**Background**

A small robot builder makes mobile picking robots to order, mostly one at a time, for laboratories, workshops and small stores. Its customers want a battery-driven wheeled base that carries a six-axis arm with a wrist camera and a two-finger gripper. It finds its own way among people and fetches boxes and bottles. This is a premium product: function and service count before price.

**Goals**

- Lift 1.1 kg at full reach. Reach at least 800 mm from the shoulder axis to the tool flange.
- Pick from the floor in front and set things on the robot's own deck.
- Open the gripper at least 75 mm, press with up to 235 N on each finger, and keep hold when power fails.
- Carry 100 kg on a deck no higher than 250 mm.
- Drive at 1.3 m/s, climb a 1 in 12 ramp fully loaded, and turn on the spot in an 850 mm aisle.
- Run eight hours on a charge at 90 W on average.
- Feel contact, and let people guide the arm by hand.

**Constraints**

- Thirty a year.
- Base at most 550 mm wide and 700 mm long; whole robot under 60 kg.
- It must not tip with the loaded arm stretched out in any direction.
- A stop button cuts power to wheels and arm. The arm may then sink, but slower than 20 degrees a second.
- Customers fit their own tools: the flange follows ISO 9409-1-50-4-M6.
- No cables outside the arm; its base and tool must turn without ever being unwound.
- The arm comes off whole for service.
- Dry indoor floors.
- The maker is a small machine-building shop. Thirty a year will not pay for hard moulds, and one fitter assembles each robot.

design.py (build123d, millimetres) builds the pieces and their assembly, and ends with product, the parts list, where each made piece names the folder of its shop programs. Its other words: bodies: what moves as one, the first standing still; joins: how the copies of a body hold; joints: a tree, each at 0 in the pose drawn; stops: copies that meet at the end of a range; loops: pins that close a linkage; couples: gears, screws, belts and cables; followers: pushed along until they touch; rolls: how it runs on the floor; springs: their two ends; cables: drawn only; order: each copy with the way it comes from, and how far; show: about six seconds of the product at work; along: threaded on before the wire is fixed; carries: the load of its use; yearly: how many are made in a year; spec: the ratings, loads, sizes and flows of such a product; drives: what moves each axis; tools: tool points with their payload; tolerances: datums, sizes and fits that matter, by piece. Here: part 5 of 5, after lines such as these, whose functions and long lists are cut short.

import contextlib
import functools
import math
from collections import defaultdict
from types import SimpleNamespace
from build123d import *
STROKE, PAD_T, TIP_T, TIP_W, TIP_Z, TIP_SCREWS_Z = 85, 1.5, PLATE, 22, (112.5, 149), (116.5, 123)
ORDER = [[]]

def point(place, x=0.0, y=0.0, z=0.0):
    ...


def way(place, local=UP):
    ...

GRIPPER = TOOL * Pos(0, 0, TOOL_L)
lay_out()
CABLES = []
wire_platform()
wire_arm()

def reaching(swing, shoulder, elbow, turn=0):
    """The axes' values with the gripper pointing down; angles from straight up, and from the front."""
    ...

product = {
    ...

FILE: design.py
    "tools": [{"on": "Coupling-1", "at": point(GRIPPER, z=135), "payload_kg": 1.1}],  # 2 kg at the flange, of which the gripper is 0.9
    "carries": [{"on": ["Deck-1"], "newtons": 1000}],  # of 1570 N in all the drive wheels then bear 560: a friction of 0.3 takes it up a 1 in 12 ramp, and holds it there
    # Battery rail: 25.6 V, 30 Ah, 60 A peak. The battery feeds the power board through its 30 A main fuse; the charging socket joins through a 10 A fuse. No two of the board's sockets take the same plug.
    # Control rail: 25.6 V, 5 A fuse, through the main switch. It feeds the converter and the stop chain.
    # Stop chain: the button's first contact feeds the contactor's coil (0.2 A) and a latching relay; its second feeds a transistor switch in line with the contactor, which is off within 3 ms, and the wheel driver's enable input.
    # Both coils return through a transistor, which opens with the computer's watchdog contact, or when the arm controller pulls down the trip wire in the arm's power plug: it does so as soon as a joint reports a fault or falls silent.
    # The relay picks up only by the reset button on the rear plate, through the contactor's mirror contact: releasing the stop starts nothing, and a welded contactor can't be reset.
    # Drive rail: 25.6 V, 30 A, through contactor and transistor switch, which charges the capacitors softly. 20 A fuse to the wheel driver, 10 A fuse to the arm's power socket.
    # Braking current flows back to the battery through a diode, also while the contactor is open; suppressors clamp the rail and the arm's own supply, and the relay's rest contact drains the rail through 4.7 ohms.
    # 12 V rail: converter, 5 A, to the computer, which feeds the scanner through its data lead.
    # Hub motors, their encoders and their brakes: wheel driver, 15 A a channel and 0.5 A a brake, one lead each through the hollow shaft; CAN from the computer. The brakes close as soon as the enable input drops.
    # Arm: Ethernet from the computer to the arm controller, which drives the green lamp. One lead of 25.6 V, CAN and the camera's Ethernet pair runs from the controller to each driver board,
    # through the spindle to the slip ring, to the sensor board and on through the link, where it has 100 mm to spare for plugging. Each driver board (8 A peak; the large motors' phases take 7 A, the small ones' 4 A)
    # has its motor's phases and the motor encoder's read head; each sensor board has the output encoder's read head and the strain gauges.
    # The drivers are step-down stages, so the lead carries power, not phase current: the controller keeps the arm under 250 W (10 A), and all beyond joint 4 under 125 W (5 A).
    # Each driver board fuses what it passes to its slip ring at the ring's rating, 10 A or 5 A.
    # Tool: the lead's last length feeds the camera (25.6 V, 0.1 A; 100 Mbit/s straight to the computer) and the flange's socket; the last driver board reads the guide buttons.
    # The coupling's spring pins feed the gripper board (25.6 V, 2 A fuse, CAN), which drives the gripper motor (2.5 A a phase, 5 A while it clamps), reads its Hall sensors and lights the status lamps.
    "cables": CABLES,
    "order": ORDER[0],
    "show": [
        {"move": {"roll": 300, **reaching(0, 65, 65)}, "seconds": 2},
        {"move": {"right crank": 35}, "seconds": 0.4},
        {"move": reaching(0, 20, 100), "seconds": 0.7},
        {"move": reaching(150, 20, 100, turn=90), "seconds": 1.9},
        {"move": reaching(150, 34, 120, turn=90), "seconds": 0.6},
        {"move": {"right crank": 0}, "seconds": 0.4},
        {"move": {"roll": 0, **reaching(150, 0, 100)}, "seconds": 1.2},
    ],
    "spec": {"grams": 56400, "volts": 25.6, "watts": 90, "run_hours": 8,
             "mates": [["Tool housing-1", "PCD 50"]],
             "loads": [{"on": f"Pad-{n}", "newtons": 235, "way": way(GRIPPER, (s, 0, 0)), "at": point(GRIPPER, s * STROKE / 2, 0, 135)} for n, s in ((1, 1), (2, -1))]},
}
